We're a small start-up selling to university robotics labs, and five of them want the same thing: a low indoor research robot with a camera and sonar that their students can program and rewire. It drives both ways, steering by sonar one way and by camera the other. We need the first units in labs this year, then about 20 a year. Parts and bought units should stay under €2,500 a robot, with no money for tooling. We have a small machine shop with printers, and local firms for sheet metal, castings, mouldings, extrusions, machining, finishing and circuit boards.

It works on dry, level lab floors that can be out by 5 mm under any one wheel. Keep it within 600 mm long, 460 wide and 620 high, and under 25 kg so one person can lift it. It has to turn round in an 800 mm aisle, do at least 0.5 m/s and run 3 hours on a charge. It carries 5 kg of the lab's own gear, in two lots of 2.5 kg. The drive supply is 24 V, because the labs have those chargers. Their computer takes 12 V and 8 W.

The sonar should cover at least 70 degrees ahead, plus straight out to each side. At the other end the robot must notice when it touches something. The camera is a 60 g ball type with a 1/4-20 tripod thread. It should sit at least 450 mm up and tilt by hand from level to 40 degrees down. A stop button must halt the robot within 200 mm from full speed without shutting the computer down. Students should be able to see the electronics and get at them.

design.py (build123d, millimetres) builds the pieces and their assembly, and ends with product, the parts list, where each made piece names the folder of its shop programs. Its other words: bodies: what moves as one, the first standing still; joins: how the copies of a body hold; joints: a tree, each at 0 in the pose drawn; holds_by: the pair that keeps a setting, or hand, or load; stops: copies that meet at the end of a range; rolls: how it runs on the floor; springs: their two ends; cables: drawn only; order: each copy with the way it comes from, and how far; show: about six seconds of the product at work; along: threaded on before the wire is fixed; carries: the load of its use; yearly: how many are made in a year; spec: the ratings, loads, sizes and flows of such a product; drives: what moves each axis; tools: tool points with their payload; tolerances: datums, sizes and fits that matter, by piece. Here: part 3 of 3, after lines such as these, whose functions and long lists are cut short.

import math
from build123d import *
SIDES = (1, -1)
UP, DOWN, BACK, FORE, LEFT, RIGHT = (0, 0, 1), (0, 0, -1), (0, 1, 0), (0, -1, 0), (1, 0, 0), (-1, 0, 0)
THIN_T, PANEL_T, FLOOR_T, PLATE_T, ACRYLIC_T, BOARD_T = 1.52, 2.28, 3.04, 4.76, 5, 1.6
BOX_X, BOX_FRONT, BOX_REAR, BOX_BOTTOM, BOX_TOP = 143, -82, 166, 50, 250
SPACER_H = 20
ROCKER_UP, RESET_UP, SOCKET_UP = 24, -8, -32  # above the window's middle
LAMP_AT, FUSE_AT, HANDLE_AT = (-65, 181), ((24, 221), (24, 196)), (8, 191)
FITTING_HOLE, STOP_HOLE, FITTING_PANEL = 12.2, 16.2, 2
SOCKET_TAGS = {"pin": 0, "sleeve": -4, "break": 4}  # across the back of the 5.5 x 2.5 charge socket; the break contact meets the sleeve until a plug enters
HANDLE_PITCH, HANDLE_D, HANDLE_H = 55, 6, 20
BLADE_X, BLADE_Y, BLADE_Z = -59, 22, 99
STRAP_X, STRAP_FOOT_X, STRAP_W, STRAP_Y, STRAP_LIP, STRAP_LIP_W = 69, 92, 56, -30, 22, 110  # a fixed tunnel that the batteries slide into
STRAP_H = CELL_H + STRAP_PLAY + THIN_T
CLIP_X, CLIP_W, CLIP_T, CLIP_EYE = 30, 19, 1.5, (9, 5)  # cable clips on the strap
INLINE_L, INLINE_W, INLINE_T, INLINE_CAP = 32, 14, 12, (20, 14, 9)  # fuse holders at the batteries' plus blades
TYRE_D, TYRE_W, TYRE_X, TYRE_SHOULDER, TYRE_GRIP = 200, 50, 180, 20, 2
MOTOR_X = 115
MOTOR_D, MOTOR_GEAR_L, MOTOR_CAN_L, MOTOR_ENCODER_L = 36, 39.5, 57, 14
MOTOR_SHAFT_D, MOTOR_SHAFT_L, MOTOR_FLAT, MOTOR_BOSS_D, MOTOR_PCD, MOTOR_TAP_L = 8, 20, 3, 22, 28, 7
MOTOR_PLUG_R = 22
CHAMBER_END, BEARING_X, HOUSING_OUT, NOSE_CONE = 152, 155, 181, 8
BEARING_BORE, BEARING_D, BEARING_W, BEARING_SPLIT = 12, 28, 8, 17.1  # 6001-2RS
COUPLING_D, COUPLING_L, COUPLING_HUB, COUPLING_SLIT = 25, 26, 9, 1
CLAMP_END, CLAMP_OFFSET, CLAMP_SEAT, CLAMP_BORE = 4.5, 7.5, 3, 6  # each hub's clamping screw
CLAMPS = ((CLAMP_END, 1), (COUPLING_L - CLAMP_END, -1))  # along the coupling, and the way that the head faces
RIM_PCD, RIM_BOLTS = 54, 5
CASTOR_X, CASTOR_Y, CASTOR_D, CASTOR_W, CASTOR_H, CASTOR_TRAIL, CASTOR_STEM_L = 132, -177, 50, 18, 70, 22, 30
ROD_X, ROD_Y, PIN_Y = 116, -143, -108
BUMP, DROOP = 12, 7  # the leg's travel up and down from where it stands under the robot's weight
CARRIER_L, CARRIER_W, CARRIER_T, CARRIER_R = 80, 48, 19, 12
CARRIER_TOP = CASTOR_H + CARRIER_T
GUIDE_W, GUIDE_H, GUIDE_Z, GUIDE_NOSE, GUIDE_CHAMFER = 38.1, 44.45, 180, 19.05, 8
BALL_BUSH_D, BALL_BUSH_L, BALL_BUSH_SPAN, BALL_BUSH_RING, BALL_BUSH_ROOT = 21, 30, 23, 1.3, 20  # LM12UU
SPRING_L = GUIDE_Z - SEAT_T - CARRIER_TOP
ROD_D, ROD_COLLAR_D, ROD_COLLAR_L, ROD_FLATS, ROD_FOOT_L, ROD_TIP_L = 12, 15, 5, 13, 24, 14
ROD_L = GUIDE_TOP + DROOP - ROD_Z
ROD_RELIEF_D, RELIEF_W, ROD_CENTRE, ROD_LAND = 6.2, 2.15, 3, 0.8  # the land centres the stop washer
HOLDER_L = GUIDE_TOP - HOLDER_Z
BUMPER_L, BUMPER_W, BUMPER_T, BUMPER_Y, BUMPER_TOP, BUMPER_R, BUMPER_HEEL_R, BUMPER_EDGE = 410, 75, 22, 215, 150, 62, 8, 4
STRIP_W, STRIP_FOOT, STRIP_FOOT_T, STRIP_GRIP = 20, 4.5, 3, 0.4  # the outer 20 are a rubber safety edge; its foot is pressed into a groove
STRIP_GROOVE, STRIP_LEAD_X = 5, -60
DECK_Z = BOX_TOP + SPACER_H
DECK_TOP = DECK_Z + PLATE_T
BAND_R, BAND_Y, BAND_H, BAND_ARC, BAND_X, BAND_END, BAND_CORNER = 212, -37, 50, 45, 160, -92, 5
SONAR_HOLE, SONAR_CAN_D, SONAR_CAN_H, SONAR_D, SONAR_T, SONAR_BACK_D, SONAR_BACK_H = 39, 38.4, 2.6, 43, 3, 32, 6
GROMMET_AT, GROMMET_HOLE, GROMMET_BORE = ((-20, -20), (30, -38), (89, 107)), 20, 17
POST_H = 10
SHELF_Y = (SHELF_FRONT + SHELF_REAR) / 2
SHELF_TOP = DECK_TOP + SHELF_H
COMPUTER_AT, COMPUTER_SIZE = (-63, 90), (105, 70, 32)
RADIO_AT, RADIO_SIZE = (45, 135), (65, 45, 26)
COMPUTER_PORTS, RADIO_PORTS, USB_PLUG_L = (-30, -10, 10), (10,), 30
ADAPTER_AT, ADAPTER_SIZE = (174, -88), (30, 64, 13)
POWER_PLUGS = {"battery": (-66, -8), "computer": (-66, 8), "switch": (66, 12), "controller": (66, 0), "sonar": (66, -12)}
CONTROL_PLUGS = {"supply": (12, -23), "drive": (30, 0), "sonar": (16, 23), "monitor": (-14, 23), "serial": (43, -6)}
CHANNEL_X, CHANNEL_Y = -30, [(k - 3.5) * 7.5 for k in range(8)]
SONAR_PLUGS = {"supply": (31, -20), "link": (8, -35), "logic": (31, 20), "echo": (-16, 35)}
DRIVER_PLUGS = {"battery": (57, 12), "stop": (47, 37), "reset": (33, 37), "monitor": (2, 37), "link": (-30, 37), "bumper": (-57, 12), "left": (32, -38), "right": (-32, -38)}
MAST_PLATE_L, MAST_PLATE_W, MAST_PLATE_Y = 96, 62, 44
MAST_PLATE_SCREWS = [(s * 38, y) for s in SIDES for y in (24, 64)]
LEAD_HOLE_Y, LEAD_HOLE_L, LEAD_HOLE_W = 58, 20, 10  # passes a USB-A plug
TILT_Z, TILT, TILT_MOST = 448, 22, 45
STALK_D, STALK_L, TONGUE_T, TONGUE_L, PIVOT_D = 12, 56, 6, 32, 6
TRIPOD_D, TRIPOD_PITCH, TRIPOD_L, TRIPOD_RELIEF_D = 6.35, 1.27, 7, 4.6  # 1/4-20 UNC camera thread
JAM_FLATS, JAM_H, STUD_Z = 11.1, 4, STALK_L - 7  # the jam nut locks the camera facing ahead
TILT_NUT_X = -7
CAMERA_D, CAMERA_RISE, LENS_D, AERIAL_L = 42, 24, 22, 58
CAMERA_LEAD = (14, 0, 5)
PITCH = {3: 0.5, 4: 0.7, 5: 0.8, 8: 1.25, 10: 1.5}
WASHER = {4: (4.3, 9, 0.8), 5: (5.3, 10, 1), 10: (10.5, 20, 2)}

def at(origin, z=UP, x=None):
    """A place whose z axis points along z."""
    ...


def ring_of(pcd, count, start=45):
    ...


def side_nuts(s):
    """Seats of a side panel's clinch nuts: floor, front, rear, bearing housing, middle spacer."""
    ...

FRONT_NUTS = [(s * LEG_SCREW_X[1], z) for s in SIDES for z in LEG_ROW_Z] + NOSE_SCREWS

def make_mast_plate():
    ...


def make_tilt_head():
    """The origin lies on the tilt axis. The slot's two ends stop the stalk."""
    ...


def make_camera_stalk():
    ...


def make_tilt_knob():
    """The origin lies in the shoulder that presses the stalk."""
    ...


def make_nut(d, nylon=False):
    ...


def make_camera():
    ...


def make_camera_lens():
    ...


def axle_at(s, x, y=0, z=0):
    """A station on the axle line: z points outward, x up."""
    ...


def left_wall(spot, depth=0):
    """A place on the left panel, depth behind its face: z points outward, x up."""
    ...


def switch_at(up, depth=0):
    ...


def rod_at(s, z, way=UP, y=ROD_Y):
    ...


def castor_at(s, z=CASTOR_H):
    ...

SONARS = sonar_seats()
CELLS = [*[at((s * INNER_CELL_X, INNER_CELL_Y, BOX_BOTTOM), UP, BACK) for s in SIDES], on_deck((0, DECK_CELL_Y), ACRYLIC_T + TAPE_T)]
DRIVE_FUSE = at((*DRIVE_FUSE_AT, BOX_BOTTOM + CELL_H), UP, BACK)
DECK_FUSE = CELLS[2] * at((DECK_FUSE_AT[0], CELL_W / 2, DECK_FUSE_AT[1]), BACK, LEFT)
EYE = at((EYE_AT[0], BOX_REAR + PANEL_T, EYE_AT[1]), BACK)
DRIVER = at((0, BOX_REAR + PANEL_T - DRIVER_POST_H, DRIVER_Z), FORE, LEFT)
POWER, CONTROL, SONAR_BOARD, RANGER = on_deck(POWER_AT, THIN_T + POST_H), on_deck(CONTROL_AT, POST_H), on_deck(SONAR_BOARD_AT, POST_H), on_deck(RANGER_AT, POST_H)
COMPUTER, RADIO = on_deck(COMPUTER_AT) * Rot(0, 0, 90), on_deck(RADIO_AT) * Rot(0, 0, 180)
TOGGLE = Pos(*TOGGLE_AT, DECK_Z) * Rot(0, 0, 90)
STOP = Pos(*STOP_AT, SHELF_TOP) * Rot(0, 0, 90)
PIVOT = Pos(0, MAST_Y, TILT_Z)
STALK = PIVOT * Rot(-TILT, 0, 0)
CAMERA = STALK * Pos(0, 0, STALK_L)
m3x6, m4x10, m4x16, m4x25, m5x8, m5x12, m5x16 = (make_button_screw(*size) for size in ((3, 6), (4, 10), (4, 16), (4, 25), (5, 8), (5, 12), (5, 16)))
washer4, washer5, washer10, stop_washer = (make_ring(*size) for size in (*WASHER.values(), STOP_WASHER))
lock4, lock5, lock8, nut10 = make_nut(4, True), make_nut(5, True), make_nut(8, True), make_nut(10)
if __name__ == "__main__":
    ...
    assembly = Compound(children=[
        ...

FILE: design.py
        Pos(0, MAST_PLATE_Y, SHELF_TOP) * make_mast_plate(),  # Mast plate-1
        *[Pos(x, y, SHELF_TOP + FLOOR_T) * m4x16 for x, y in MAST_PLATE_SCREWS],  # Mast plate screw
        *[at((x, y, SHELF_TOP - ACRYLIC_T), DOWN) * washer4 for x, y in MAST_PLATE_SCREWS],  # Mast plate washer
        *[at((x, y, SHELF_TOP - ACRYLIC_T - WASHER[4][2]), DOWN) * lock4 for x, y in MAST_PLATE_SCREWS],  # Mast plate nut
        PIVOT * make_tilt_head(),  # Tilt head-1
        PIVOT * at((TILT_NUT_X, 0, 0), RIGHT, UP) * lock5,  # Tilt nut-1
        PIVOT * at((TONGUE_T / 2, 0, 0), LEFT) * make_tilt_knob(),  # Tilt knob-1
        STALK * make_camera_stalk(),  # Camera stalk-1
        CAMERA * Pos(0, 0, -JAM_H) * make_nut(TRIPOD_D),  # Camera jam nut-1
        CAMERA * make_camera(),  # Camera-1
        CAMERA * at((0, CAMERA_D / 2 + 3, CAMERA_RISE), BACK) * make_camera_lens(),  # Camera lens-1
    ])


# ---------------------------------------------------------------- Product

def made(name, material, finish, **more):
    return {name: {"folder": name.lower().replace(" ", "_"), "material": material, "finish": finish, **more}}


def standard(size, *names, finish="zinc steel"):
    return {name: {"bought": size, "finish": finish} for name in names}


def unit(sold_as, *parts):
    """The parts of one bought unit: (name, material, finish, grams, threads ...)."""
    return {name: {"bought": sold_as, "material": material, "finish": finish, "grams": grams, **({"threads": threads} if threads else {})} for name, material, finish, grams, *threads in parts}


def thread(male, d, start, end, pitch=None):
    start, end = ([0, 0, p] if isinstance(p, (int, float)) else list(p) for p in (start, end))
    return {"male": male, "d": d, "pitch": pitch or PITCH[d], "from": start, "to": end}


def panel_fitting(sold_as, name, material, finish, grams, length, nut_h, *more, pitch=1):
    return unit(sold_as, (name, material, finish, grams, thread(True, 12, 0, -length, pitch)),
                (name + " nut", "brass", "nickel", round(0.47 * nut_h, 1), thread(False, 12, -FITTING_PANEL, -FITTING_PANEL - nut_h, pitch)), *more)


def copies(name, first, last=None):
    return [f"{name}-{k}" for k in range(first, (last or first) + 1)]


def side(name, k, each=1):
    """The copies on the left (k = 0) or the right (k = 1)."""
    return copies(name, k * each + 1, (k + 1) * each)


def put(names, way=None, travel=None, **more):
    return {"put": [names] if isinstance(names, str) else names, **({"from": list(way), "travel": travel} if way else {}), **more}


def group(name, *steps):
    return {"group": name, "steps": list(steps)}


def point(place, x=0, y=0, z=0):
    return tuple(round(v, 2) for v in (place * Pos(x, y, z)).position)


def towards(place, x=0, y=0, z=1):
    return tuple(round(v, 4) for v in (place * Pos(x, y, z)).position - place.position)


SHEET, BAR, ALLOY, CASE_STEEL = "aluminium 5052-H32", "aluminium 6061-T6", "alloy steel 42CrMo4", "case-hardening steel 16MnCr5"
WHITE, BLACK, ANODISED = "white paint", "black paint", "#1b1b1d anodised aluminium"
PIECES = {
    **made("Floor plate", SHEET, WHITE), **made("Left panel", SHEET, WHITE), **made("Right panel", SHEET, WHITE),
    **made("Front panel", SHEET, WHITE), **made("Rear panel", SHEET, WHITE), **made("Cross member", BAR, "aluminium"),
    **made("Battery cover", SHEET, "#b9b9b6 paint"), **made("Battery strap", SHEET, "aluminium"), **made("Battery pad", "foam", "black rubber"),
    **made("Battery cushion", "foam", "black rubber"),
    **made("Switch panel", SHEET, BLACK), **made("Bumper", "acetal (POM)", "black plastic"), **made("Bumper bracket", "mild steel S235", BLACK),
    **made("Bearing housing", BAR, "aluminium"), **made("Motor plate", BAR, "aluminium"), **made("Axle", "steel C45", "steel"),
    **made("Axle sleeve", "free-cutting steel 11SMnPb30", "steel"), **made("Axle cap", "free-cutting steel 11SMnPb30", "blackened steel"),
    **made("Hub", BAR, "aluminium"), **made("Inner rim", BAR, ANODISED), **made("Outer rim", BAR, ANODISED),
    **made("Leg plate", BAR, BLACK), **made("Leg guide", BAR, ANODISED),
    **made("Castor carrier", BAR, ANODISED, threads=[thread(False, 10, (ROD_X - CASTOR_X, ROD_Y - CASTOR_Y, CARRIER_T / 2), (ROD_X - CASTOR_X, ROD_Y - CASTOR_Y, -CARRIER_T / 2))]),
    **made("Leg rod", CASE_STEEL, "blackened steel", threads=[thread(True, 10, -4, -ROD_FOOT_L), thread(True, 8, ROD_L + ROD_LAND + RELIEF_W, ROD_L + ROD_TIP_L)]),
    **made("Guide pin", ALLOY, "blackened steel"), **made("Spring pilot", BAR, ANODISED), **made("Bush holder", BAR, ANODISED),
    **made("Bush spacer", BAR, "aluminium"), **made("Leg spring", "spring steel", "blackened steel"), **made("Leg buffer", "rubber", "black rubber"),
    **made("Deck", SHEET, WHITE), **made("Sonar band", SHEET, WHITE), **made("Sonar retainer", SHEET, "aluminium"), **made("Sonar ring", "foam", "black rubber"),
    **made("Battery tray", "acrylic", "clear"), **made("Battery frame", "acrylic", "clear"), **made("Shelf", "acrylic", "clear"),
    **made("Power case", SHEET, "#8c8c8e anodised aluminium"), **made("Power lid", "acrylic", "clear"),
    **made("Power board", "FR4", "green"), **made("Controller board", "FR4", "green"), **made("Sonar board", "FR4", "green"), **made("Driver board", "FR4", "green"),
    **made("Mast foot", "PETG", "black plastic"), **made("Mast tube", BAR, ANODISED), **made("Mast plate", SHEET, BLACK), **made("Tilt head", "PETG", "black plastic"),
    **made("Camera stalk", "aluminium 7075-T6", "aluminium"), **made("Tilt knob", "free-cutting steel 11SMnPb30", "blackened steel"),

    **standard("CLINCH M5", "Side clinch nut", "Front clinch nut", "Rear clinch nut", "Member clinch nut", "Strap clinch nut"),
    **standard("CLINCH M3", "Switch panel nut", "Case clinch nut"), **standard("STANDOFF M3x10", "Clinch standoff"),
    **standard("ISO7380 M5x8 with thread lock", "Floor screw", "Rear screw", "Cover screw"), **standard("ISO7380 M5x12 with thread lock", "Strap screw", "Bracket screw", "Housing screw"),
    **standard("ISO10642 M5x16 with thread lock", "Axle screw", finish="blackened steel"),
    **standard("ISO7380 M5x12 with thread lock", "Leg screw", finish="blackened steel"), **standard("ISO7380 M5x16 with thread lock", "Wheel bolt"),
    **standard("ISO7380 M3x6 with thread lock", "Switch panel screw", "Handle screw", "Driver board screw", "Sonar screw", "Board screw"),
    **standard("ISO7380 M3x6 with nylon patch", "Ear screw", "Lid screw"),
    **standard("ISO7380 M4x10 with nylon patch", "Shelf screw", "Foot screw"), **standard("ISO7380 M4x16", "Mast plate screw"), **standard("ISO7380 M4x25 with nylon patch", "Tray screw"),
    **standard("ISO4762 M3x10 with thread lock", "Gearbox screw", "Coupling screw"), **standard("ISO4762 M4x12 with thread lock", "Motor plate screw"),
    **standard("ISO4762 M5x35", "Bumper bolt", finish="blackened steel"),
    **standard("ISO10642 M5x12 with thread lock", "Deck screw"), **standard("ISO10642 M5x16 with thread lock", "Guide screw"),
    **standard("TAPPING 2.9x9.5", "Mast screw"),
    **standard("ISO7089 M4", "Foot washer"), **standard("ISO7089 M5", "Bumper washer", "Wheel washer"), **standard("ISO7089 M10", "Castor washer"),
    **standard("NYLON M4", "Tray washer", "Shelf washer", "Mast plate washer", finish="white plastic"),
    **standard("ISO10511 M4", "Mast plate nut"), **standard("ISO7040 M5", "Bumper nut", "Tilt nut"), **standard("ISO7040 M8", "Rod locknut"),
    **standard("ISO4032 M10 with thread lock", "Castor nut"), **standard("BEARING 6001", "Bearing inner ring", "Bearing outer ring", finish="steel"),
    **unit("male-female hexagon standoff M5 x 20 + 8, 8 across flats, brass", ("Deck spacer", "brass", "brass", 9, thread(True, 5, -1.2, -8), thread(False, 5, SPACER_H, SPACER_H - 10))),
    **unit("male-female hexagon standoff M3 x 10 + 6, 5.5 across flats, brass", ("Board standoff", "brass", "brass", 2.2, thread(True, 3, -0.75, -6), thread(False, 3, POST_H, POST_H - 6))),
    **unit("aluminium round spacer M4 x 10, plain, outside 8", ("Tray spacer", "aluminium", "aluminium", 1)),
    **unit("grommet edging for 2.3 mm sheet, adhesive-lined, cut to 120", ("Edging", "rubber", "black rubber", 2.5)),
    **unit("flanged plain bush 10 x 12 x 10, flange 18, plastic", ("Guide bush", "filled pa6 with solid lubricant", "dark grey plastic", 0.7)),
    **unit("linear ball bush 12 x 21 x 30, standard, 410 N", ("Ball bush", "bearing steel", "ground steel", 32)),
    **unit("large or penny washer ISO7093 M8, 24 x 2, zinc steel", ("Rod washer", "mild steel", "zinc steel", 6.2)),
    **unit("self-adhesive cable clip 19 x 19, for leads to 5 mm", ("Cable clip", "pa66", "white plastic", 0.9)),
    **unit("self-adhesive hook-and-loop tape 25 wide, both halves, cut to 140", ("Battery tape", "nylon fabric", "black rubber", 4)),
    **unit("in-line holder with mini blade fuse 10 A, 32 V", ("Drive battery fuse", "pvc", "black plastic", 10)),
    **unit("in-line holder with mini blade fuse 5 A, 32 V", ("Deck battery fuse", "pvc", "black plastic", 10)),
    **unit("pressure-sensitive safety edge 22 x 20, push-in foot, moulded corners, 8k2 end resistor, made up to 410 x 75", ("Safety edge", "rubber EPDM", "black rubber", 140)),
    **unit("parallel key DIN6885 A 4 x 4 x 16, steel C45", ("Key", "steel C45", "steel", 1.9)),
    "Circlip": {"bought": "bore circlip DIN 472 28 x 1.2, groove 29.4 x 1.3", "material": "spring steel", "finish": "blackened steel", "grams": 1.8, "flexible": True},
    "Bush circlip": {"bought": "bore circlip DIN 472 21 x 1, groove 22 x 1.1", "material": "spring steel", "finish": "blackened steel", "grams": 0.9, "flexible": True},
    "Lead grommet": {"bought": "rubber grommet for a 12 mm hole, 12 x 8, 2 mm panel", "material": "rubber", "finish": "black rubber", "grams": 0.95, "flexible": True},
    "Grommet": {"bought": "nylon snap bushing for a 20 mm hole, bore 17, 4.8 mm panel", "material": "pa66", "finish": "black plastic", "grams": 1, "flexible": True},
    **unit("planetary gear motor 36 mm, 24 V, 60 rpm, 3 N m, 1 A, 100:1, encoder 13 pulses, suppressed, side plug",
           ("Gearbox", "steel and zinc", "steel", 182, *[thread(False, 3, (x, y, 0), (x, y, -MOTOR_TAP_L)) for x, y in ring_of(MOTOR_PCD, 4)]),
           ("Motor with encoder", "zinc steel", "zinc steel", 227), ("Gearbox shaft", "steel C45", "steel", 11)),
    **unit("flexible jaw coupling 25 x 26, steel clamping hubs with D bores 8 and 8, 64 Shore D spider, 12 N m",
           ("Coupling", "steel", "steel", 68, *[thread(False, 3, (-way * COUPLING_SLIT / 2, CLAMP_OFFSET, z), (-way * 9, CLAMP_OFFSET, z)) for z, way in CLAMPS])),
    **unit("solid rubber tyre 200 x 50, ribbed, for a two-part rim, 80 kg", ("Tyre", "rubber", "#77797a rubber", 850)),
    **unit("swivel castor, stem 50 x 18, M10 x 30, 40 kg", ("Castor head", "zinc steel", "zinc steel", 46, thread(True, 10, 0, CASTOR_STEM_L)),
           ("Castor fork", "zinc steel", "zinc steel", 57), ("Castor wheel", "rubber", "black rubber", 32)),
    **unit("sealed lead-acid battery 12 V 7 Ah, 151 x 65 x 95", ("Battery", "ABS", "#222224 plastic", 2400), ("Battery terminal", "brass", "tin", 0.8)),
    **unit("electrostatic ultrasonic transducer 50 kHz, 43 mm", ("Sonar transducer", "steel", "#4a4644 paint", 9)),
    **unit("sonar ranging module 6500 series, 5 V, 0.1 A, 2 A pulse", ("Ranging module", "FR4", "#6b3a2a plastic", 8), ("Ranging module parts", "epoxy", "black plastic", 10)),
    **unit("embedded computer 12 V 8 W, three USB ports", ("Computer", "aluminium", "black paint", 260)),
    **unit("USB radio modem 2.4 GHz, 5 V 1 W", ("Radio", "ABS", "black plastic", 55)),
    **unit("USB to serial adapter, 5 V logic", ("Serial adapter", "ABS", "#2e2a2c plastic", 22)),
    **unit("ball camera 640 x 480, USB 5 V 1 W, with video aerial and 1/4-20 socket",
           ("Camera", "ABS", "#2a2628 plastic", 60, thread(False, TRIPOD_D, 0, TRIPOD_L + 2, TRIPOD_PITCH)), ("Camera lens", "glass", "clear", 1)),
    **unit("hexagon jam nut 1/4-20 UNC, 11.1 across flats, 4 high", ("Camera jam nut", "mild steel", "zinc steel", 2.2, thread(False, TRIPOD_D, 0, JAM_H, TRIPOD_PITCH))),
    **unit("emergency stop button 16 mm, 30 mm head, twist release, 1 NC",
           ("Emergency stop body", "pa6", "black plastic", 5, thread(True, 16, -0.5, -9.5, 1)), ("Emergency stop head", "pa6", "#d8452c plastic", 6),
           ("Emergency stop nut", "pa6", "grey plastic", 1.5, thread(False, 16, -FITTING_PANEL, -FITTING_PANEL - 4, 1)), ("Emergency stop contacts", "pa6", "grey plastic", 5)),
    **unit("rectangular rocker switch 31 x 25, cut-out 28.5 x 22, 2-pole, 16 A", ("Main switch", "pa66", "black plastic", 11), ("Main switch rocker", "pa66", "black plastic", 3.6)),
    **panel_fitting("panel push button 12 mm, momentary, flush, 2 A", "Reset switch", "stainless steel 304", "black paint", 5, 12, 3,
                    ("Reset button", "stainless steel 304", "black paint", 1), pitch=0.75),
    **panel_fitting("DC barrel socket, panel 5.5 x 2.5, M12, 24 V 5 A, with break contact", "Charge socket", "pa6", "black plastic", 2, 14, 4.3, ("Charge socket contacts", "brass", "nickel", 0.5)),
    **panel_fitting("panel indicator lamp 12 mm, LED, 24 V DC, red", "Drive lamp", "brass", "nickel", 12, 22, 2.5, ("Drive lamp lens", "pc", "red plastic", 0.2)),
    **panel_fitting("panel fuse holder 5 x 20, M12, with time-lag fuse 5 A", "Fuse holder", "pa6", "black plastic", 7, 12, 3),
    **unit("on-off toggle 10 A with a 12 mm bush, for panels to 6.5 mm", ("Logic switch", "thermoset plastic", "black plastic", 19, thread(True, 12, 0.5, 12, 1)),
           ("Logic switch lever", "brass", "black plastic", 5.5), ("Logic switch nut", "brass", "blackened steel", 1.4, thread(False, 12, -FITTING_PANEL, -FITTING_PANEL - 3, 1))),
    **unit("bow handle 6 mm, 55 centres, M3", ("Guard handle", "aluminium", "aluminium", 7, *[thread(False, 3, (s * HANDLE_PITCH / 2, 0, 0), (s * HANDLE_PITCH / 2, 0, 7)) for s in SIDES])),
}

HANDS = list(enumerate(zip(("left", "right"), SIDES)))


def wheel_body(k):
    each = {"Tyre": 1, "Inner rim": 1, "Outer rim": 1, "Hub": 1, "Key": 1, "Axle": 1, "Axle sleeve": 2, "Bearing inner ring": 2, "Coupling": 1, "Coupling screw": 2,
            "Gearbox shaft": 1, "Axle cap": 1, "Axle screw": 1, "Wheel washer": RIM_BOLTS, "Wheel bolt": RIM_BOLTS}
    return [copy for name, count in each.items() for copy in side(name, k, count)]


def leg_body(k):
    names = ("Castor carrier", "Leg rod", "Guide pin", "Spring pilot", "Leg spring", "Leg buffer", "Rod washer", "Rod locknut", "Castor head", "Castor washer", "Castor nut")
    return [f"{name}-{k + 1}" for name in names]


def side_panel_steps(k, hand, s):
    nuts = side("Side clinch nut", k, len(side_nuts(s)))
    return [put(f"{hand.title()} panel-1"), put(nuts[:3], UP, 8), put(nuts[3:5], BACK, 8), put(nuts[5:8], FORE, 8), put(nuts[8:12], (-s, 0, 0), 30), put(nuts[12:], DOWN, 8)]

def drive_steps(k, hand, s):
    out, back = (s, 0, 0), (-s, 0, 0)
    inner, outer, sleeves, clamps = (side(name, k, 2) for name in ("Bearing inner ring", "Bearing outer ring", "Axle sleeve", "Coupling screw"))
    return [group(f"{hand} axle", put(side("Axle", k)), put([inner[0], outer[0]], out, 55), put(sleeves[0], out, 50), put([inner[1], outer[1]], out, 40),
                  put(side("Coupling", k), back, 15), put(clamps[1], DOWN, 20)),
            group(f"{hand} motor", put(side("Gearbox", k) + side("Motor with encoder", k) + side("Gearbox shaft", k)), put(side("Motor plate", k), out, 25),
                  put(side("Gearbox screw", k, 4), out, 30)),
            group(f"{hand} drive", put(side("Bearing housing", k)), put(f"@{hand} axle", out, 60), put(side("Circlip", k), out, 30), put(f"@{hand} motor", back, 20),
                  put(side("Motor plate screw", k, 4), back, 125), put(clamps[0], UP, 45)),
            put(f"@{hand} drive", out, 145), put(side("Housing screw", k, 4), out, 20)]


def leg_steps(k, hand, s):
    bushes, clips = side("Ball bush", k, 2), side("Bush circlip", k, 2)
    return [group(f"{hand} slider", put(side("Castor carrier", k)), put(side("Guide pin", k), UP, 25), put(side("Spring pilot", k), UP, 15), put(side("Leg rod", k), UP, 30),
                  put(side("Leg buffer", k), UP, 155), put(side("Leg spring", k), UP, 165)),
            group(f"{hand} holder", put(side("Bush holder", k)), put(clips[0], DOWN, 10), put(bushes[0], UP, 112), put(side("Bush spacer", k), UP, 82), put(bushes[1], UP, 38),
                  put(clips[1], UP, 10)),
            group(f"{hand} leg", put(side("Leg guide", k)), put(side("Guide bush", k), DOWN, 15), put(f"@{hand} holder", DOWN, 50), put(side("Leg plate", k), BACK, 10),
                  put(side("Guide screw", k, 4), BACK, 20), put(f"@{hand} slider", DOWN, 140), put(side("Rod washer", k), UP, 20), put(side("Rod locknut", k), UP, 20)),
            put(f"@{hand} leg", FORE, 100), put(side("Leg screw", k, 4), FORE, 15),
            put(side("Castor head", k) + side("Castor fork", k) + side("Castor wheel", k), DOWN, 35),
            put(side("Castor washer", k), UP, 15), put(side("Castor nut", k), UP, 15)]


def wheel_steps(k, hand, s):
    out = (s, 0, 0)
    return [put(side("Axle sleeve", k, 2)[1], out, 30), put(side("Key", k), UP, 8), put(side("Hub", k), out, 25), put(side("Axle cap", k), out, 5), put(side("Axle screw", k), out, 15),
            group(f"{hand} wheel", put(side("Tyre", k)), put(side("Inner rim", k), (-s, 0, 0), 45), put(side("Outer rim", k), out, 15)),
            put(f"@{hand} wheel", out, 60), put(side("Wheel washer", k, RIM_BOLTS), out, 12), put(side("Wheel bolt", k, RIM_BOLTS), out, 25)]


def sonar_steps(n, seat):
    inward = towards(seat, z=-1)
    return [put(f"Sonar transducer-{n}", inward, 8), put(f"Sonar ring-{n}", inward, 10), put(f"Sonar retainer-{n}", path=[towards(seat, z=-8), (0, 0, -BAND_H)])]


def cell(n):
    return [f"Battery-{n}", *side("Battery terminal", n - 1, 2)]


TILTED = towards(STALK)
ORDER = [
    put("Floor plate-1"),
    group("switch plate", put("Switch panel-1"), put(copies("Switch panel nut", 1, 4), RIGHT, 8), put(["Main switch-1", "Main switch rocker-1"], LEFT, 30),
          put(["Reset switch-1", "Reset button-1"], LEFT, 28), put(["Charge socket-1", "Charge socket contacts-1"], LEFT, 25), put(["Reset switch nut-1", "Charge socket nut-1"], RIGHT, 28)),
    group("left side", *side_panel_steps(0, "left", 1), put("@switch plate", RIGHT, 35), put(copies("Switch panel screw", 1, 4), LEFT, 10),
          put(["Drive lamp-1", "Drive lamp lens-1"], LEFT, 35), put(copies("Fuse holder", 1, 2), LEFT, 35),
          put(["Drive lamp nut-1", *copies("Fuse holder nut", 1, 2)], RIGHT, 35),
          put("Guard handle-1", LEFT, 30), put(copies("Handle screw", 1, 2), RIGHT, 35)),
    put("@left side", UP, 20), put(copies("Floor screw", 1, 3), DOWN, 15),
    *[step for k in (0, 1) for step in (group(f"member {k + 1}", put(side("Cross member", k)), put(side("Member clinch nut", k, 2), DOWN, 20)), put(f"@member {k + 1}", RIGHT, 30))],
    put(copies("Deck spacer", 1, 3), UP, 12),
    group("right side", *side_panel_steps(1, "right", -1)), put("@right side", RIGHT, 30), put(copies("Floor screw", 4, 6), DOWN, 15), put(copies("Deck spacer", 4, 6), UP, 12),
    *[step for k, (hand, s) in HANDS for step in drive_steps(k, hand, s)],
    group("rear", put("Rear panel-1"), put(copies("Rear clinch nut", 1, 4), FORE, 8), put(copies("Clinch standoff", 1, 4), BACK, 15), put("Lead grommet-1", BACK, 10),
          put("Driver board-1", FORE, 10), put(copies("Driver board screw", 1, 4), FORE, 10)),
    put("@rear", BACK, 30), put(copies("Rear screw", 1, 6), BACK, 15),
    group("strap", put("Battery strap-1"), put(copies("Strap clinch nut", 1, 4), UP, 105), put(copies("Cable clip", 1, 2), UP, 10),
          put("Battery cushion-1", RIGHT, 10), put("Battery cushion-2", LEFT, 10), put(copies("Battery cushion", 3, 4), DOWN, 10)),
    put("@strap", FORE, 170), put(copies("Strap screw", 1, 4), DOWN, 15),
    group("front", put("Front panel-1"), put(copies("Front clinch nut", 1, len(FRONT_NUTS)), BACK, 8), put("Edging-1", DOWN, 10), put("Edging-2", UP, 10)),
    put("@front", FORE, 80),
    *[step for k, (hand, s) in HANDS for step in leg_steps(k, hand, s) + wheel_steps(k, hand, s)],
    put(copies("Bumper bracket", 1, 2), BACK, 30), put(copies("Bracket screw", 1, 4), BACK, 15),
    group("bumper", put("Bumper-1"), put("Safety edge-1", BACK, 60)), put("@bumper", DOWN, 20), put(copies("Bumper bolt", 1, 4), UP, 40),
    put(copies("Bumper washer", 1, 4), DOWN, 15), put(copies("Bumper nut", 1, 4), DOWN, 15),
    put(cell(1), FORE, 210), put(cell(2), FORE, 210), put("Drive battery fuse-1", path=[(0, 0, 10), (0, -90, 0)]),
    group("nose", put("Battery cover-1"), put("Battery pad-1", BACK, 75)), put("@nose", FORE, 130),
    put(copies("Cover screw", 1, 4), FORE, 15),  # the cover clamps the batteries, and these four screws alone free them
    group("deck", put("Deck-1"), put(copies("Grommet", 1, 3), UP, 12), put("Sonar band-1", DOWN, 10), put(copies("Sonar screw", 1, 4), DOWN, 55),
          *[step for n in (1, len(SONARS), *range(2, len(SONARS))) for step in sonar_steps(n, SONARS[n - 1])], put(copies("Sonar screw", 5, 20), DOWN, 55),
          put(["Logic switch-1", "Logic switch lever-1"], path=[(0, 0, -12.5), towards(TOGGLE, 4.5, 0, -19.5)]), put("Logic switch nut-1", UP, 28)),
    put("@deck", UP, 60), put(copies("Deck screw", 1, 6), UP, 15),
    group("case", put("Power case-1"), put(copies("Case clinch nut", 1, 2), FORE, 8), put(copies("Case clinch nut", 3, 4), BACK, 8)),
    put("@case", UP, 20), put(copies("Board standoff", 1, 16), UP, 60),
    put(["Power board-1", "Controller board-1", "Sonar board-1"], UP, 50), put(["Ranging module-1", "Ranging module parts-1"], UP, 20), put(copies("Board screw", 1, 16), UP, 50),
    put("Power lid-1", UP, 25), put(copies("Lid screw", 1, 2), BACK, 10), put(copies("Lid screw", 3, 4), FORE, 10),
    put(["Computer-1", "Radio-1", "Serial adapter-1"], UP, 60), put(copies("Ear screw", 1, 4), UP, 45),
    group("mast", put("Mast foot-1"), put("Mast tube-1", UP, 25), put("Mast screw-1", RIGHT, 22)), put("@mast", UP, 60),
    put(copies("Foot washer", 1, 4), UP, 10), put(copies("Foot screw", 1, 4), UP, 15),
    group("shelf", put("Shelf-1"), put(["Emergency stop body-1", "Emergency stop head-1"], UP, 15), put("Emergency stop nut-1", DOWN, 35), put("Emergency stop contacts-1", DOWN, 25),
          put("Mast plate-1", UP, 10), put(copies("Mast plate screw", 1, 4), UP, 20), put(copies("Mast plate washer", 1, 4), DOWN, 12),
          put(copies("Mast plate nut", 1, 4), DOWN, 12)),
    put("@shelf", UP, 160), put(copies("Shelf washer", 1, 4), UP, 10), put(copies("Shelf screw", 1, 4), UP, 15),
    group("head", put("Tilt head-1"), put("Tilt nut-1", RIGHT, 10), put("Camera stalk-1", TILTED, 45), put("Tilt knob-1", LEFT, 32),
          put("Camera jam nut-1", TILTED, 15), put(["Camera-1", "Camera lens-1"], TILTED, 10)),
    put("@head", UP, 20), put("Mast screw-2", RIGHT, 15),
    put("Battery tray-1", UP, 10), put(copies("Tray spacer", 1, 4), UP, 10), put("Battery frame-1", UP, 10), put(copies("Tray washer", 1, 4), UP, 10),
    put(copies("Tray screw", 1, 4), UP, 30), put(copies("Battery tape", 1, 2), UP, 25), put(cell(3), UP, 25), put("Deck battery fuse-1", BACK, 10),
]

CLINCHED = {"Left panel-1": side("Side clinch nut", 0, len(side_nuts(1))), "Right panel-1": side("Side clinch nut", 1, len(side_nuts(-1))),
            "Front panel-1": copies("Front clinch nut", 1, len(FRONT_NUTS)), "Rear panel-1": copies("Rear clinch nut", 1, 4) + copies("Clinch standoff", 1, 4),
            "Cross member-1": side("Member clinch nut", 0, 2), "Cross member-2": side("Member clinch nut", 1, 2), "Battery strap-1": copies("Strap clinch nut", 1, 4),
            "Switch panel-1": copies("Switch panel nut", 1, 4), "Power case-1": copies("Case clinch nut", 1, 4)}
JOINS = [
    *[[nut, sheet, "press"] for sheet, nuts in CLINCHED.items() for nut in nuts],  # self-clinching, set before the coat: the sheet flows into their groove
    # The bearings' js5 seats are a transition fit, and the axle screw clamps the rings
    *[[copy, f"{seat}-{k + 1}", "press"] for k in (0, 1) for name, each, seat in (("Bearing inner ring", 2, "Axle"), ("Guide bush", 1, "Leg guide"), ("Guide pin", 1, "Castor carrier"))
      for copy in side(name, k, each)],
    *[[f"Sonar ring-{n}", f"{name}-{n}", "glue"] for n in range(1, len(SONARS) + 1) for name in ("Sonar transducer", "Sonar retainer")],  # the foam has adhesive on both faces
    *[[blade, cell(n)[0], "glue"] for n in (1, 2, 3) for blade in cell(n)[1:]],  # potted in the lid by the battery's maker
    *[[f"Leg buffer-{n}", f"Spring pilot-{n}", "glue"] for n in (1, 2)],
    *[[f"Bush holder-{n}", f"Leg guide-{n}", "glue"] for n in (1, 2)],  # retaining compound: a press would close the bushes' bore
    *[[f"Coupling-{n}", f"{shaft}-{n}", "clamp"] for n in (1, 2) for shaft in ("Gearbox shaft", "Axle")],
    ["Drive lamp lens-1", "Drive lamp-1", "glue"], ["Camera lens-1", "Camera-1", "glue"],  # they come fitted in their units
    ["Serial adapter-1", "Deck-1", "glue"], ["Drive battery fuse-1", "Battery-1", "glue"], ["Deck battery fuse-1", "Battery-3", "glue"],  # on self-adhesive hook-and-loop tape
    *[[tape, name, "glue"] for tape in copies("Battery tape", 1, 2) for name in ("Battery tray-1", "Battery-3")],  # its halves part when the battery is rocked off
    ["Battery pad-1", "Battery cover-1", "glue"], *[[name, "Battery strap-1", "glue"] for name in copies("Cable clip", 1, 2) + copies("Battery cushion", 1, 4)],
    ["Edging-1", "Front panel-1", "glue"], ["Edging-2", "Front panel-1", "glue"], ["Main switch-1", "Switch panel-1", "snap"],
    ["Grommet-1", "Deck-1", "snap"], ["Grommet-2", "Deck-1", "snap"], ["Grommet-3", "Deck-1", "snap"], ["Lead grommet-1", "Rear panel-1", "snap"], ["Safety edge-1", "Bumper-1", "press"],
]


def lead(d, colour, start, *way, body="frame"):
    """A cable from one terminal to another. A terminal is (point, the way that a wire leaves it); body carries the first."""
    *between, end = way
    points = [Vector(p) for p in (start[0], *between, end[0])]
    ways = [Vector(start[1]), *[((b - a).normalized() + (c - b).normalized()).normalized() for a, b, c in zip(points, points[1:], points[2:])], -Vector(end[1])]
    return {"d": d, "finish": f"{colour} plastic",
            "through": [[body if k == 0 else "frame", [round(v, 2) for v in p], [round(v, 3) for v in w]] for k, (p, w) in enumerate(zip(points, ways))]}


def plug(board, spot, x=0, y=0, z=BOARD_T):
    return point(board, spot[0] + x, spot[1] + y, z), towards(board)


def tag(fitting, depth, x=0, y=0):
    return point(fitting, x, y, -depth), towards(fitting, z=-1)


def pole(n, s):
    """A blade of battery n: s = -1 is plus."""
    return point(CELLS[n], BLADE_X + 3, s * BLADE_Y, BLADE_Z), towards(CELLS[n], 1, 0, 0)


def port(case, size, x):
    return point(case, x, 1 - size[1] / 2, size[2] / 2), towards(case, 0, -1, 0)


def usb_plug(case, size, x):
    """Where the cord leaves the moulded plug in a port."""
    return point(case, x, -size[1] / 2 - USB_PLUG_L, size[2] / 2)


def fuse_end(holder, s):
    return point(holder, s * INLINE_L / 2, 0, INLINE_T / 2), towards(holder, s, 0, 0)


def through_clip(x):
    return [(x, STRAP_Y + s * 5, BOX_BOTTOM + STRAP_H + CLIP_T + CLIP_EYE[1] / 2) for s in (-1, 1)]


def through_deck(n, x, y):
    """Two stations in grommet n, off its middle by x and y."""
    return [(GROMMET_AT[n][0] + x, GROMMET_AT[n][1] + y, z) for z in (DECK_Z - 4, DECK_TOP + 4)]


def sonar_lead(n):
    seat, (x, y) = SONARS[n], ring_of(9, len(SONARS), 160)[n]
    gx, gy = GROMMET_AT[1][0] + x, GROMMET_AT[1][1] + y
    near = [(math.copysign(x, seat.position.X), y, z) for x, y, z in ((132, -158, 251), (100, -156, 260))] if n in (0, len(SONARS) - 1) else [(*point(seat, z=-45)[:2], 255)]
    top, end = DECK_TOP + 27 + n, plug(SONAR_BOARD, (CHANNEL_X, CHANNEL_Y[n]))
    return lead(1.8, "grey", tag(seat, SONAR_T + SONAR_BACK_H + 3), *near, (gx, -85, 257), (gx, gy - 12, 256), *through_deck(1, x, y), (gx, gy + 18, top),
                (end[0][0], end[0][1] - 16, top), end)


MAIN_FUSE, CHARGE_FUSE, ROCKER, SOCKET = *[left_wall(spot) for spot in FUSE_AT], switch_at(ROCKER_UP), switch_at(SOCKET_UP)
# A lead of several cores is drawn as one cord, without its plug or push-on receptacle
# The leads to the driver board hang in loops, so that the rear panel can be drawn back 60 mm and unplugged
CABLES = [
    lead(3, "red", pole(0, 1), (0, -118, 152), pole(1, -1)),
    lead(3, "red", pole(0, -1), fuse_end(DRIVE_FUSE, -1)),
    lead(3, "red", fuse_end(DRIVE_FUSE, 1), (38, -55, 155), *through_clip(CLIP_X), (38, -2, 166), (76, 19, 210), tag(MAIN_FUSE, 31, 2.5)),
    lead(3, "red", tag(MAIN_FUSE, 31, -2.5), (90, 2, 218), tag(ROCKER, 26, 10, -5.5)),
    lead(3, "red", tag(ROCKER, 26, 0, -5.5), (82, 0, 201), (70, 40, 180), (63, 82, 137), (59, 122, 185), plug(DRIVER, DRIVER_PLUGS["battery"])),
    lead(3, "black", pole(1, 1), (-43, -98, 156), (-35, -62, 157), *through_clip(-CLIP_X - 2), (-26, 4, 158), (-8, 32, 128), (38, 54, 124), (54, 92, 136), (55, 124, 178),
         plug(DRIVER, DRIVER_PLUGS["battery"], y=-4)),
    lead(3, "red", tag(MAIN_FUSE, 31, 2.5), (98, 31, 221), (92, 34, 211), (98, 31, 201), tag(CHARGE_FUSE, 31, 2.5)),
    lead(2, "red", tag(CHARGE_FUSE, 31, -2.5), (97, 12, 182), (100, -16, 153), tag(SOCKET, 18.5, y=SOCKET_TAGS["pin"])),
    lead(2, "black", tag(SOCKET, 18.5, y=SOCKET_TAGS["sleeve"]), (102, -13, 145), (72, 0, 162), (20, 4, 170), (-20, -4, 161), *through_clip(2 - CLIP_X)[::-1], (-31, -62, 157), (-39, -99, 157), pole(1, 1)),
    lead(1.6, "black", tag(SOCKET, 18.5, y=SOCKET_TAGS["break"]), (98, -22, 136), (80, 34, 170), (69, 82, 134), (62, 120, 191), plug(DRIVER, DRIVER_PLUGS["battery"], y=4)),
    *[cable for s in SIDES for cable in (
        lead(1.6, "yellow", tag(STOP, 34, 4.4, s * 6.65), (86 - 3 * s, 84, 346), *through_deck(2, -2 * s, 0)[::-1], (50 - 2 * s, 66, 205), (47 - s, 92, 172), (47 - s, 118, 205),
             plug(DRIVER, DRIVER_PLUGS["stop"], x=-s * 1.25)),
        lead(1.6, "blue", tag(switch_at(RESET_UP), 23, s * 2.5), (75, -8, 176 + s), (40, 30, 205 + s), (36, 70, 160 + s), (35.5, 115, 205 + s),
             plug(DRIVER, DRIVER_PLUGS["reset"], x=2.5 + s * 1.25)),
        lead(1.6, "grey", tag(left_wall(LAMP_AT), 24, s * 2.4), (62, -52, 197 + s), (26, 20, 215 + s), (27, 68, 165 + s), (30, 115, 208 + s),
             plug(DRIVER, DRIVER_PLUGS["reset"], x=s * 1.25 - 2.5)))],
    *[lead(4.5, "black", (point(axle_at(s, MOTOR_X - MOTOR_GEAR_L - MOTOR_CAN_L - MOTOR_ENCODER_L / 2), MOTOR_PLUG_R), UP), (s * 12, 80, 160), (s * 12, 98, 186), (s * 22, 116, 160),
           plug(DRIVER, DRIVER_PLUGS[hand])) for k, (hand, s) in HANDS],
    lead(3.5, "black", ((STRIP_LEAD_X, BUMPER_Y + BUMPER_W - STRIP_W / 2, BUMPER_TOP - BUMPER_T), DOWN), (-64, 262, 115), (-82, 215, 119), point(EYE, z=10), point(EYE, z=-12),
         (-88, 134, 140), (-66, 118, 176), plug(DRIVER, DRIVER_PLUGS["bumper"])),
    *[lead(3, colour, plug(DRIVER, DRIVER_PLUGS["link"], x=-2 * y), (-30 - 2 * y, 115, 205), (-27 - y, 80, 160), (-22 - y, 35, 205), (-17, y - 4, 240),
           *through_deck(0, 3, y), (8, 3 * y - 20, 316 + y), (65, 4 * y - 22, 324 + y),
           (118, 3 * y - 22, 314), plug(CONTROL, CONTROL_PLUGS["drive"], y=2 * y)) for colour, y in (("#e8e2dc", -4), ("#7a4a38", 0), ("#b04a3c", 4))],
    lead(4, "#e8e2dc", plug(DRIVER, DRIVER_PLUGS["monitor"]), (2, 115, 208), (0, 68, 172), (-8, 32, 212), (-20, 4, 242), *through_deck(0, -1.5, 5.5), (2, -4, 322), (50, -3, 332),
         (80, 0, 320), plug(CONTROL, CONTROL_PLUGS["monitor"])),

    lead(2.5, "red", pole(2, -1), (-30, -186, 386), (2, -158, 384), (13, -139, 377), fuse_end(DECK_FUSE, 1)),
    lead(2.5, "red", fuse_end(DECK_FUSE, -1), (-62, -128, 372), (-95, -112, 355), (-116, -105, 328), (-95, -103, 310), (-42, -103, 310), plug(POWER, POWER_PLUGS["battery"], y=-2)),
    lead(2.5, "black", pole(2, 1), (-44, -141, 387), (-56, -120, 383), (-98, -104, 358), (-121, -99, 326), (-95, -98, 306), (-42, -99, 308), plug(POWER, POWER_PLUGS["battery"], y=2)),
    *[lead(2.5, "black", tag(TOGGLE, 28, s * 4.75 - 4.75), (163, 106, 227 + 3 * s), (161, 120 - 2 * s, 241), (146, 119 - 2 * s, 259), (110, 100 - 2 * s, 260), (10, 10 - 2 * s, 253),
           (-21 + s, -8, 253), *through_deck(0, -4, s * 1.5), (-16, -38, 297 + 1.5 * s), (30, -54, 303 + 1.5 * s), (112, -52, 304 + 1.5 * s), (134, -66, 308 + 1.5 * s),
           (122, -81 + 2 * s, 310), plug(POWER, POWER_PLUGS["switch"], y=2 * s)) for s in SIDES],
    lead(4, "black", plug(POWER, POWER_PLUGS["computer"]), (-46, -83, 315), (-95, -78, 314), (-132, -50, 318), (-130, -12, 338), (-98, -8, 316), (-83, 10, 295),
         ((COMPUTER_AT[0] - 18, COMPUTER_AT[1] - COMPUTER_SIZE[0] / 2, DECK_TOP + 16), FORE)),
    lead(3, "#7a4a38", plug(POWER, POWER_PLUGS["controller"]), (124, -92, 318), (146, -74, 322), (132, -52, 317), plug(CONTROL, CONTROL_PLUGS["supply"])),
    lead(4, "#e8e2dc", plug(POWER, POWER_PLUGS["sonar"]), (126, -107, 310), (146, -90, 297), (162, -56, 296), (182, -28, 288), (186, 0, 291), (160, 6, 304), (120, 2, 322), (97, 14, 318),
         plug(SONAR_BOARD, SONAR_PLUGS["supply"])),
    lead(4, "#b04a3c", plug(CONTROL, CONTROL_PLUGS["sonar"]), (95, 6, 312), plug(SONAR_BOARD, SONAR_PLUGS["link"])),
    lead(4, "black", plug(SONAR_BOARD, SONAR_PLUGS["logic"]), (119, 64, 322), plug(RANGER, (-14, 10), z=BOARD_T + 7)),
    lead(1.8, "#e8e2dc", plug(SONAR_BOARD, SONAR_PLUGS["echo"]), (68, 74, 322), (108, 52, 329), (136, 39, 316), plug(RANGER, (-14, -8), z=BOARD_T + 7)),
    *[sonar_lead(n) for n in range(len(SONARS))],
    lead(3, "black", plug(CONTROL, CONTROL_PLUGS["serial"]), (160, -22, 308), (173, -28, 291), ((ADAPTER_AT[0], ADAPTER_AT[1] + ADAPTER_SIZE[1] / 2, DECK_TOP + 6), BACK)),
    lead(3.5, "black", ((ADAPTER_AT[0], ADAPTER_AT[1] - ADAPTER_SIZE[1] / 2, DECK_TOP + 6), FORE), (157, -137, 279), (139, -118, 278), (136, -76, 278), (116, -56, 278), (50, -55, 278),
         (-10, -50, 279), (-42, -28, 281), (-34, 8, 298), (-19, 44, 322), (8, 54, 320), (16, 59, 304), usb_plug(COMPUTER, COMPUTER_SIZE, COMPUTER_PORTS[0]),
         port(COMPUTER, COMPUTER_SIZE, COMPUTER_PORTS[0])),
    lead(3.5, "black", port(COMPUTER, COMPUTER_SIZE, COMPUTER_PORTS[2]), usb_plug(COMPUTER, COMPUTER_SIZE, COMPUTER_PORTS[2]), (18, 106, 304), (14, 150, 316), (8, 196, 300), (22, 208, 291),
         usb_plug(RADIO, RADIO_SIZE, RADIO_PORTS[0]), port(RADIO, RADIO_SIZE, RADIO_PORTS[0])),
    lead(3, "black", (point(CAMERA, *CAMERA_LEAD), towards(CAMERA, z=-1)), (16, 60, 462), (7, 58, 418), (0, LEAD_HOLE_Y, SHELF_TOP + 6), (0, LEAD_HOLE_Y, SHELF_TOP - 10), (8, 70, 335),
         (16, 79, 305), usb_plug(COMPUTER, COMPUTER_SIZE, COMPUTER_PORTS[1]), port(COMPUTER, COMPUTER_SIZE, COMPUTER_PORTS[1]), body="camera"),
]

product = {
    "name": "Research mobile robot with camera and sonar",
    "yearly": 20,
    "pieces": PIECES,
    "bodies": {
        "frame": ["Floor plate-1"],
        **{f"{hand} {body}": names for k, (hand, s) in HANDS
           for body, names in (("wheel", wheel_body(k)), ("leg", leg_body(k)), ("fork", side("Castor fork", k)), ("castor wheel", side("Castor wheel", k)))},
        "camera": ["Camera stalk-1", "Camera jam nut-1", "Camera-1", "Camera lens-1"],
        "stop head": ["Emergency stop head-1"], "rocker": ["Main switch rocker-1"], "reset button": ["Reset button-1"], "toggle lever": ["Logic switch lever-1"],
    },
    "joins": JOINS,
    "joints": [
        *[joint for k, (hand, s) in HANDS for joint in (
            {"name": f"{hand} drive", "type": "hinge", "on": "frame", "moves": f"{hand} wheel", "at": point(axle_at(s, TYRE_X)), "axis": RIGHT},
            {"name": f"{hand} suspension", "type": "slide", "on": "frame", "moves": f"{hand} leg", "at": point(rod_at(s, GUIDE_Z)), "axis": UP, "range": [-DROOP, BUMP]},
            {"name": f"{hand} swivel", "type": "hinge", "on": f"{hand} leg", "moves": f"{hand} fork", "at": point(castor_at(s)), "axis": UP},
            {"name": f"{hand} castor", "type": "hinge", "on": f"{hand} fork", "moves": f"{hand} castor wheel", "at": point(castor_at(s, CASTOR_D / 2), CASTOR_TRAIL), "axis": RIGHT})],
        {"name": "camera tilt", "type": "hinge", "on": "frame", "moves": "camera", "at": point(PIVOT), "axis": RIGHT, "range": [-TILT, TILT_MOST - TILT],
         "holds_by": ["Tilt knob-1", "Camera stalk-1"]},  # by friction, about 1 N m against the camera's 0.04 N m
        {"name": "emergency stop", "type": "slide", "on": "frame", "moves": "stop head", "at": point(STOP), "axis": DOWN, "range": [0, 4],
         "holds_by": ["Emergency stop head-1", "Emergency stop body-1"]},
        {"name": "reset", "type": "slide", "on": "frame", "moves": "reset button", "at": point(switch_at(RESET_UP)), "axis": RIGHT, "range": [0, 1.5]},
        {"name": "main switch", "type": "hinge", "on": "frame", "moves": "rocker", "at": point(switch_at(ROCKER_UP, -1.1)), "axis": towards(switch_at(0), 0, 1, 0), "range": [0, 16],
         "holds_by": ["Main switch rocker-1", "Main switch-1"]},
        {"name": "logic switch", "type": "hinge", "on": "frame", "moves": "toggle lever", "at": point(TOGGLE, z=7.8), "axis": towards(TOGGLE, 0, 1, 0), "range": [0, 26],
         "holds_by": ["Logic switch lever-1", "Logic switch-1"]},
    ],
    "stops": [
        *[stop for k, (hand, s) in HANDS for stop in (
            {"joint": f"{hand} suspension", "at": -DROOP, "between": [f"Rod washer-{k + 1}", f"Bush holder-{k + 1}"]},
            {"joint": f"{hand} suspension", "at": BUMP, "between": [f"Leg buffer-{k + 1}", f"Bush holder-{k + 1}"]})],
        *[{"joint": "camera tilt", "at": end, "between": ["Camera stalk-1", "Tilt head-1"]} for end in (-TILT, TILT_MOST - TILT)],
    ],
    "springs": [{"copy": f"Leg spring-{k + 1}", "from": ["frame", point(rod_at(s, CARRIER_TOP + SPRING_L))], "to": [f"{hand} leg", point(rod_at(s, CARRIER_TOP))]} for k, (hand, s) in HANDS],
    "drives": [{"joint": f"{hand} drive", "by": [f"Gearbox-{k + 1}", f"Gearbox shaft-{k + 1}"], "rated": 3, "peak": 6, "speed": 360} for k, (hand, s) in HANDS],
    "rolls": {"along": BACK, "wheels": [[f"{hand} {joint}", f"{name}-{k + 1}"] for k, (hand, s) in HANDS for joint, name in (("drive", "Tyre"), ("castor", "Castor wheel"))]},
    "tools": [{"on": "Shelf-1", "at": [0, SHELF_Y + 30, SHELF_TOP], "payload_kg": 2.5}, {"on": "Deck-1", "at": [-150, 0, DECK_TOP], "payload_kg": 2.5}],
    "tolerances": {
        "Axle": {"general": "ISO 2768-mK", "features": [{"at": [0, BEARING_BORE / 2, BEARING_W / 2], "size": "js5", "ra": 0.4}]},
        "Bearing housing": {"general": "ISO 2768-mK", "features": [{"at": [0, BEARING_D / 2, BEARING_X + BEARING_W / 2 - BOX_X], "size": "H7", "ra": 0.8}]},
        "Leg rod": {"general": "ISO 2768-mK", "features": [{"at": [0, ROD_D / 2, ROD_L / 2], "size": "h6", "ra": 0.4}]},
        "Bush holder": {"general": "ISO 2768-mK", "features": [{"at": [0, BALL_BUSH_D / 2, HOLDER_L / 2], "size": "H7", "ra": 0.8}]},
    },
    "carries": [{"on": ["Shelf-1"], "newtons": 25}, {"on": ["Deck-1"], "newtons": 25}],
    # 24 V drive rail, 4.5 A peak: two inner batteries in series, 10 A fuse at the plus blade, 5 A time-lag panel fuse, main rocker, stop relays on the driver board. 1.5 mm2 wire.
    #   Left and right motor (1 A rated, limited to 2.2 A) and their encoders: a DRV8874 each, by a six-core lead each.
    #   The controller reads each motor's current, and holds it to 1 A after 3 s. Except on a touch, it ramps the commanded speed at 1.5 m/s2 at most, so that the castors stay down.
    #   Emergency stop: it drops two relays. One cuts the bridges' supply; the other takes each motor off its bridge and brakes it through 6.8 ohm (0.12 m from full speed).
    #   Reset closes the relays on precharged capacitors, but the bridges sleep until the controller has a new command. Stop, reset button and drive lamp: two wires each.
    #   The relays also drop when the controller lets go (below 21.6 V, or without logic supply), and when a plug opens the charge socket's break contact.
    #   Safety edge: a two-core lead to the driver board. The controller brakes at 3 m/s2 when it is pressed, its lead is broken or a motor's current jumps.
    #   Camera first, the controller caps the speed at 0.5 m/s.
    #   Charge socket: centre pin to plus by its own 5 A fuse, behind the battery's; sleeve to the batteries' minus; break contact to the relay coils' return.
    #   The deck battery is lifted out to be charged.
    # 12 V rail, 2 A: deck battery, 5 A fuse at its plus blade, 3 A fuse on the power board, toggle switch, cut-off at 10.6 V. It feeds the computer (0.7 A) and the 5 V converter.
    # 5 V rail, 3 A: LM2596 on the power board. It feeds the controller board with both encoders (0.1 A) and the sonar board (0.15 A, 2 A pulses).
    #   Controller to driver: ten cores in three leads (5 V, ground, four bridge inputs, four encoder channels), and a nine-core monitor lead
    #   (enable, wake, relay coil, relay contact, 24 V, two currents, safety edge, ground). Controller to sonar board: one lead.
    #   Eight transducers: a coaxial lead each to its high-voltage reed relay; one coaxial and one logic lead join the ranging module.
    # USB from the computer, 0.5 A each: camera, radio, and the serial adapter that talks to the controller. No holding brakes, no fan.
    "cables": CABLES,
    "order": ORDER,
    "show": [
        {"move": {"camera tilt": TILT_MOST - TILT}, "seconds": 0.8},
        {"move": {"roll": 210}, "seconds": 0.7, "steady": True},
        {"move": {"roll": 270, "left suspension": 7}, "seconds": 0.2, "steady": True},
        {"move": {"roll": 330, "left suspension": 0}, "seconds": 0.2, "steady": True},
        {"move": {"roll": 390, "right suspension": 7}, "seconds": 0.2, "steady": True},
        {"move": {"roll": 450, "right suspension": 0}, "seconds": 0.2, "steady": True},
        {"move": {"camera tilt": -TILT, "left swivel": 180, "right swivel": 180}, "seconds": 1},
        {"move": {"roll": 0}, "seconds": 2},
        {"move": {"camera tilt": 0, "left swivel": 360, "right swivel": 360}, "seconds": 0.8},
    ],
    "spec": {"grams": 22000,
             "volts": 24, "run_hours": 3},
}
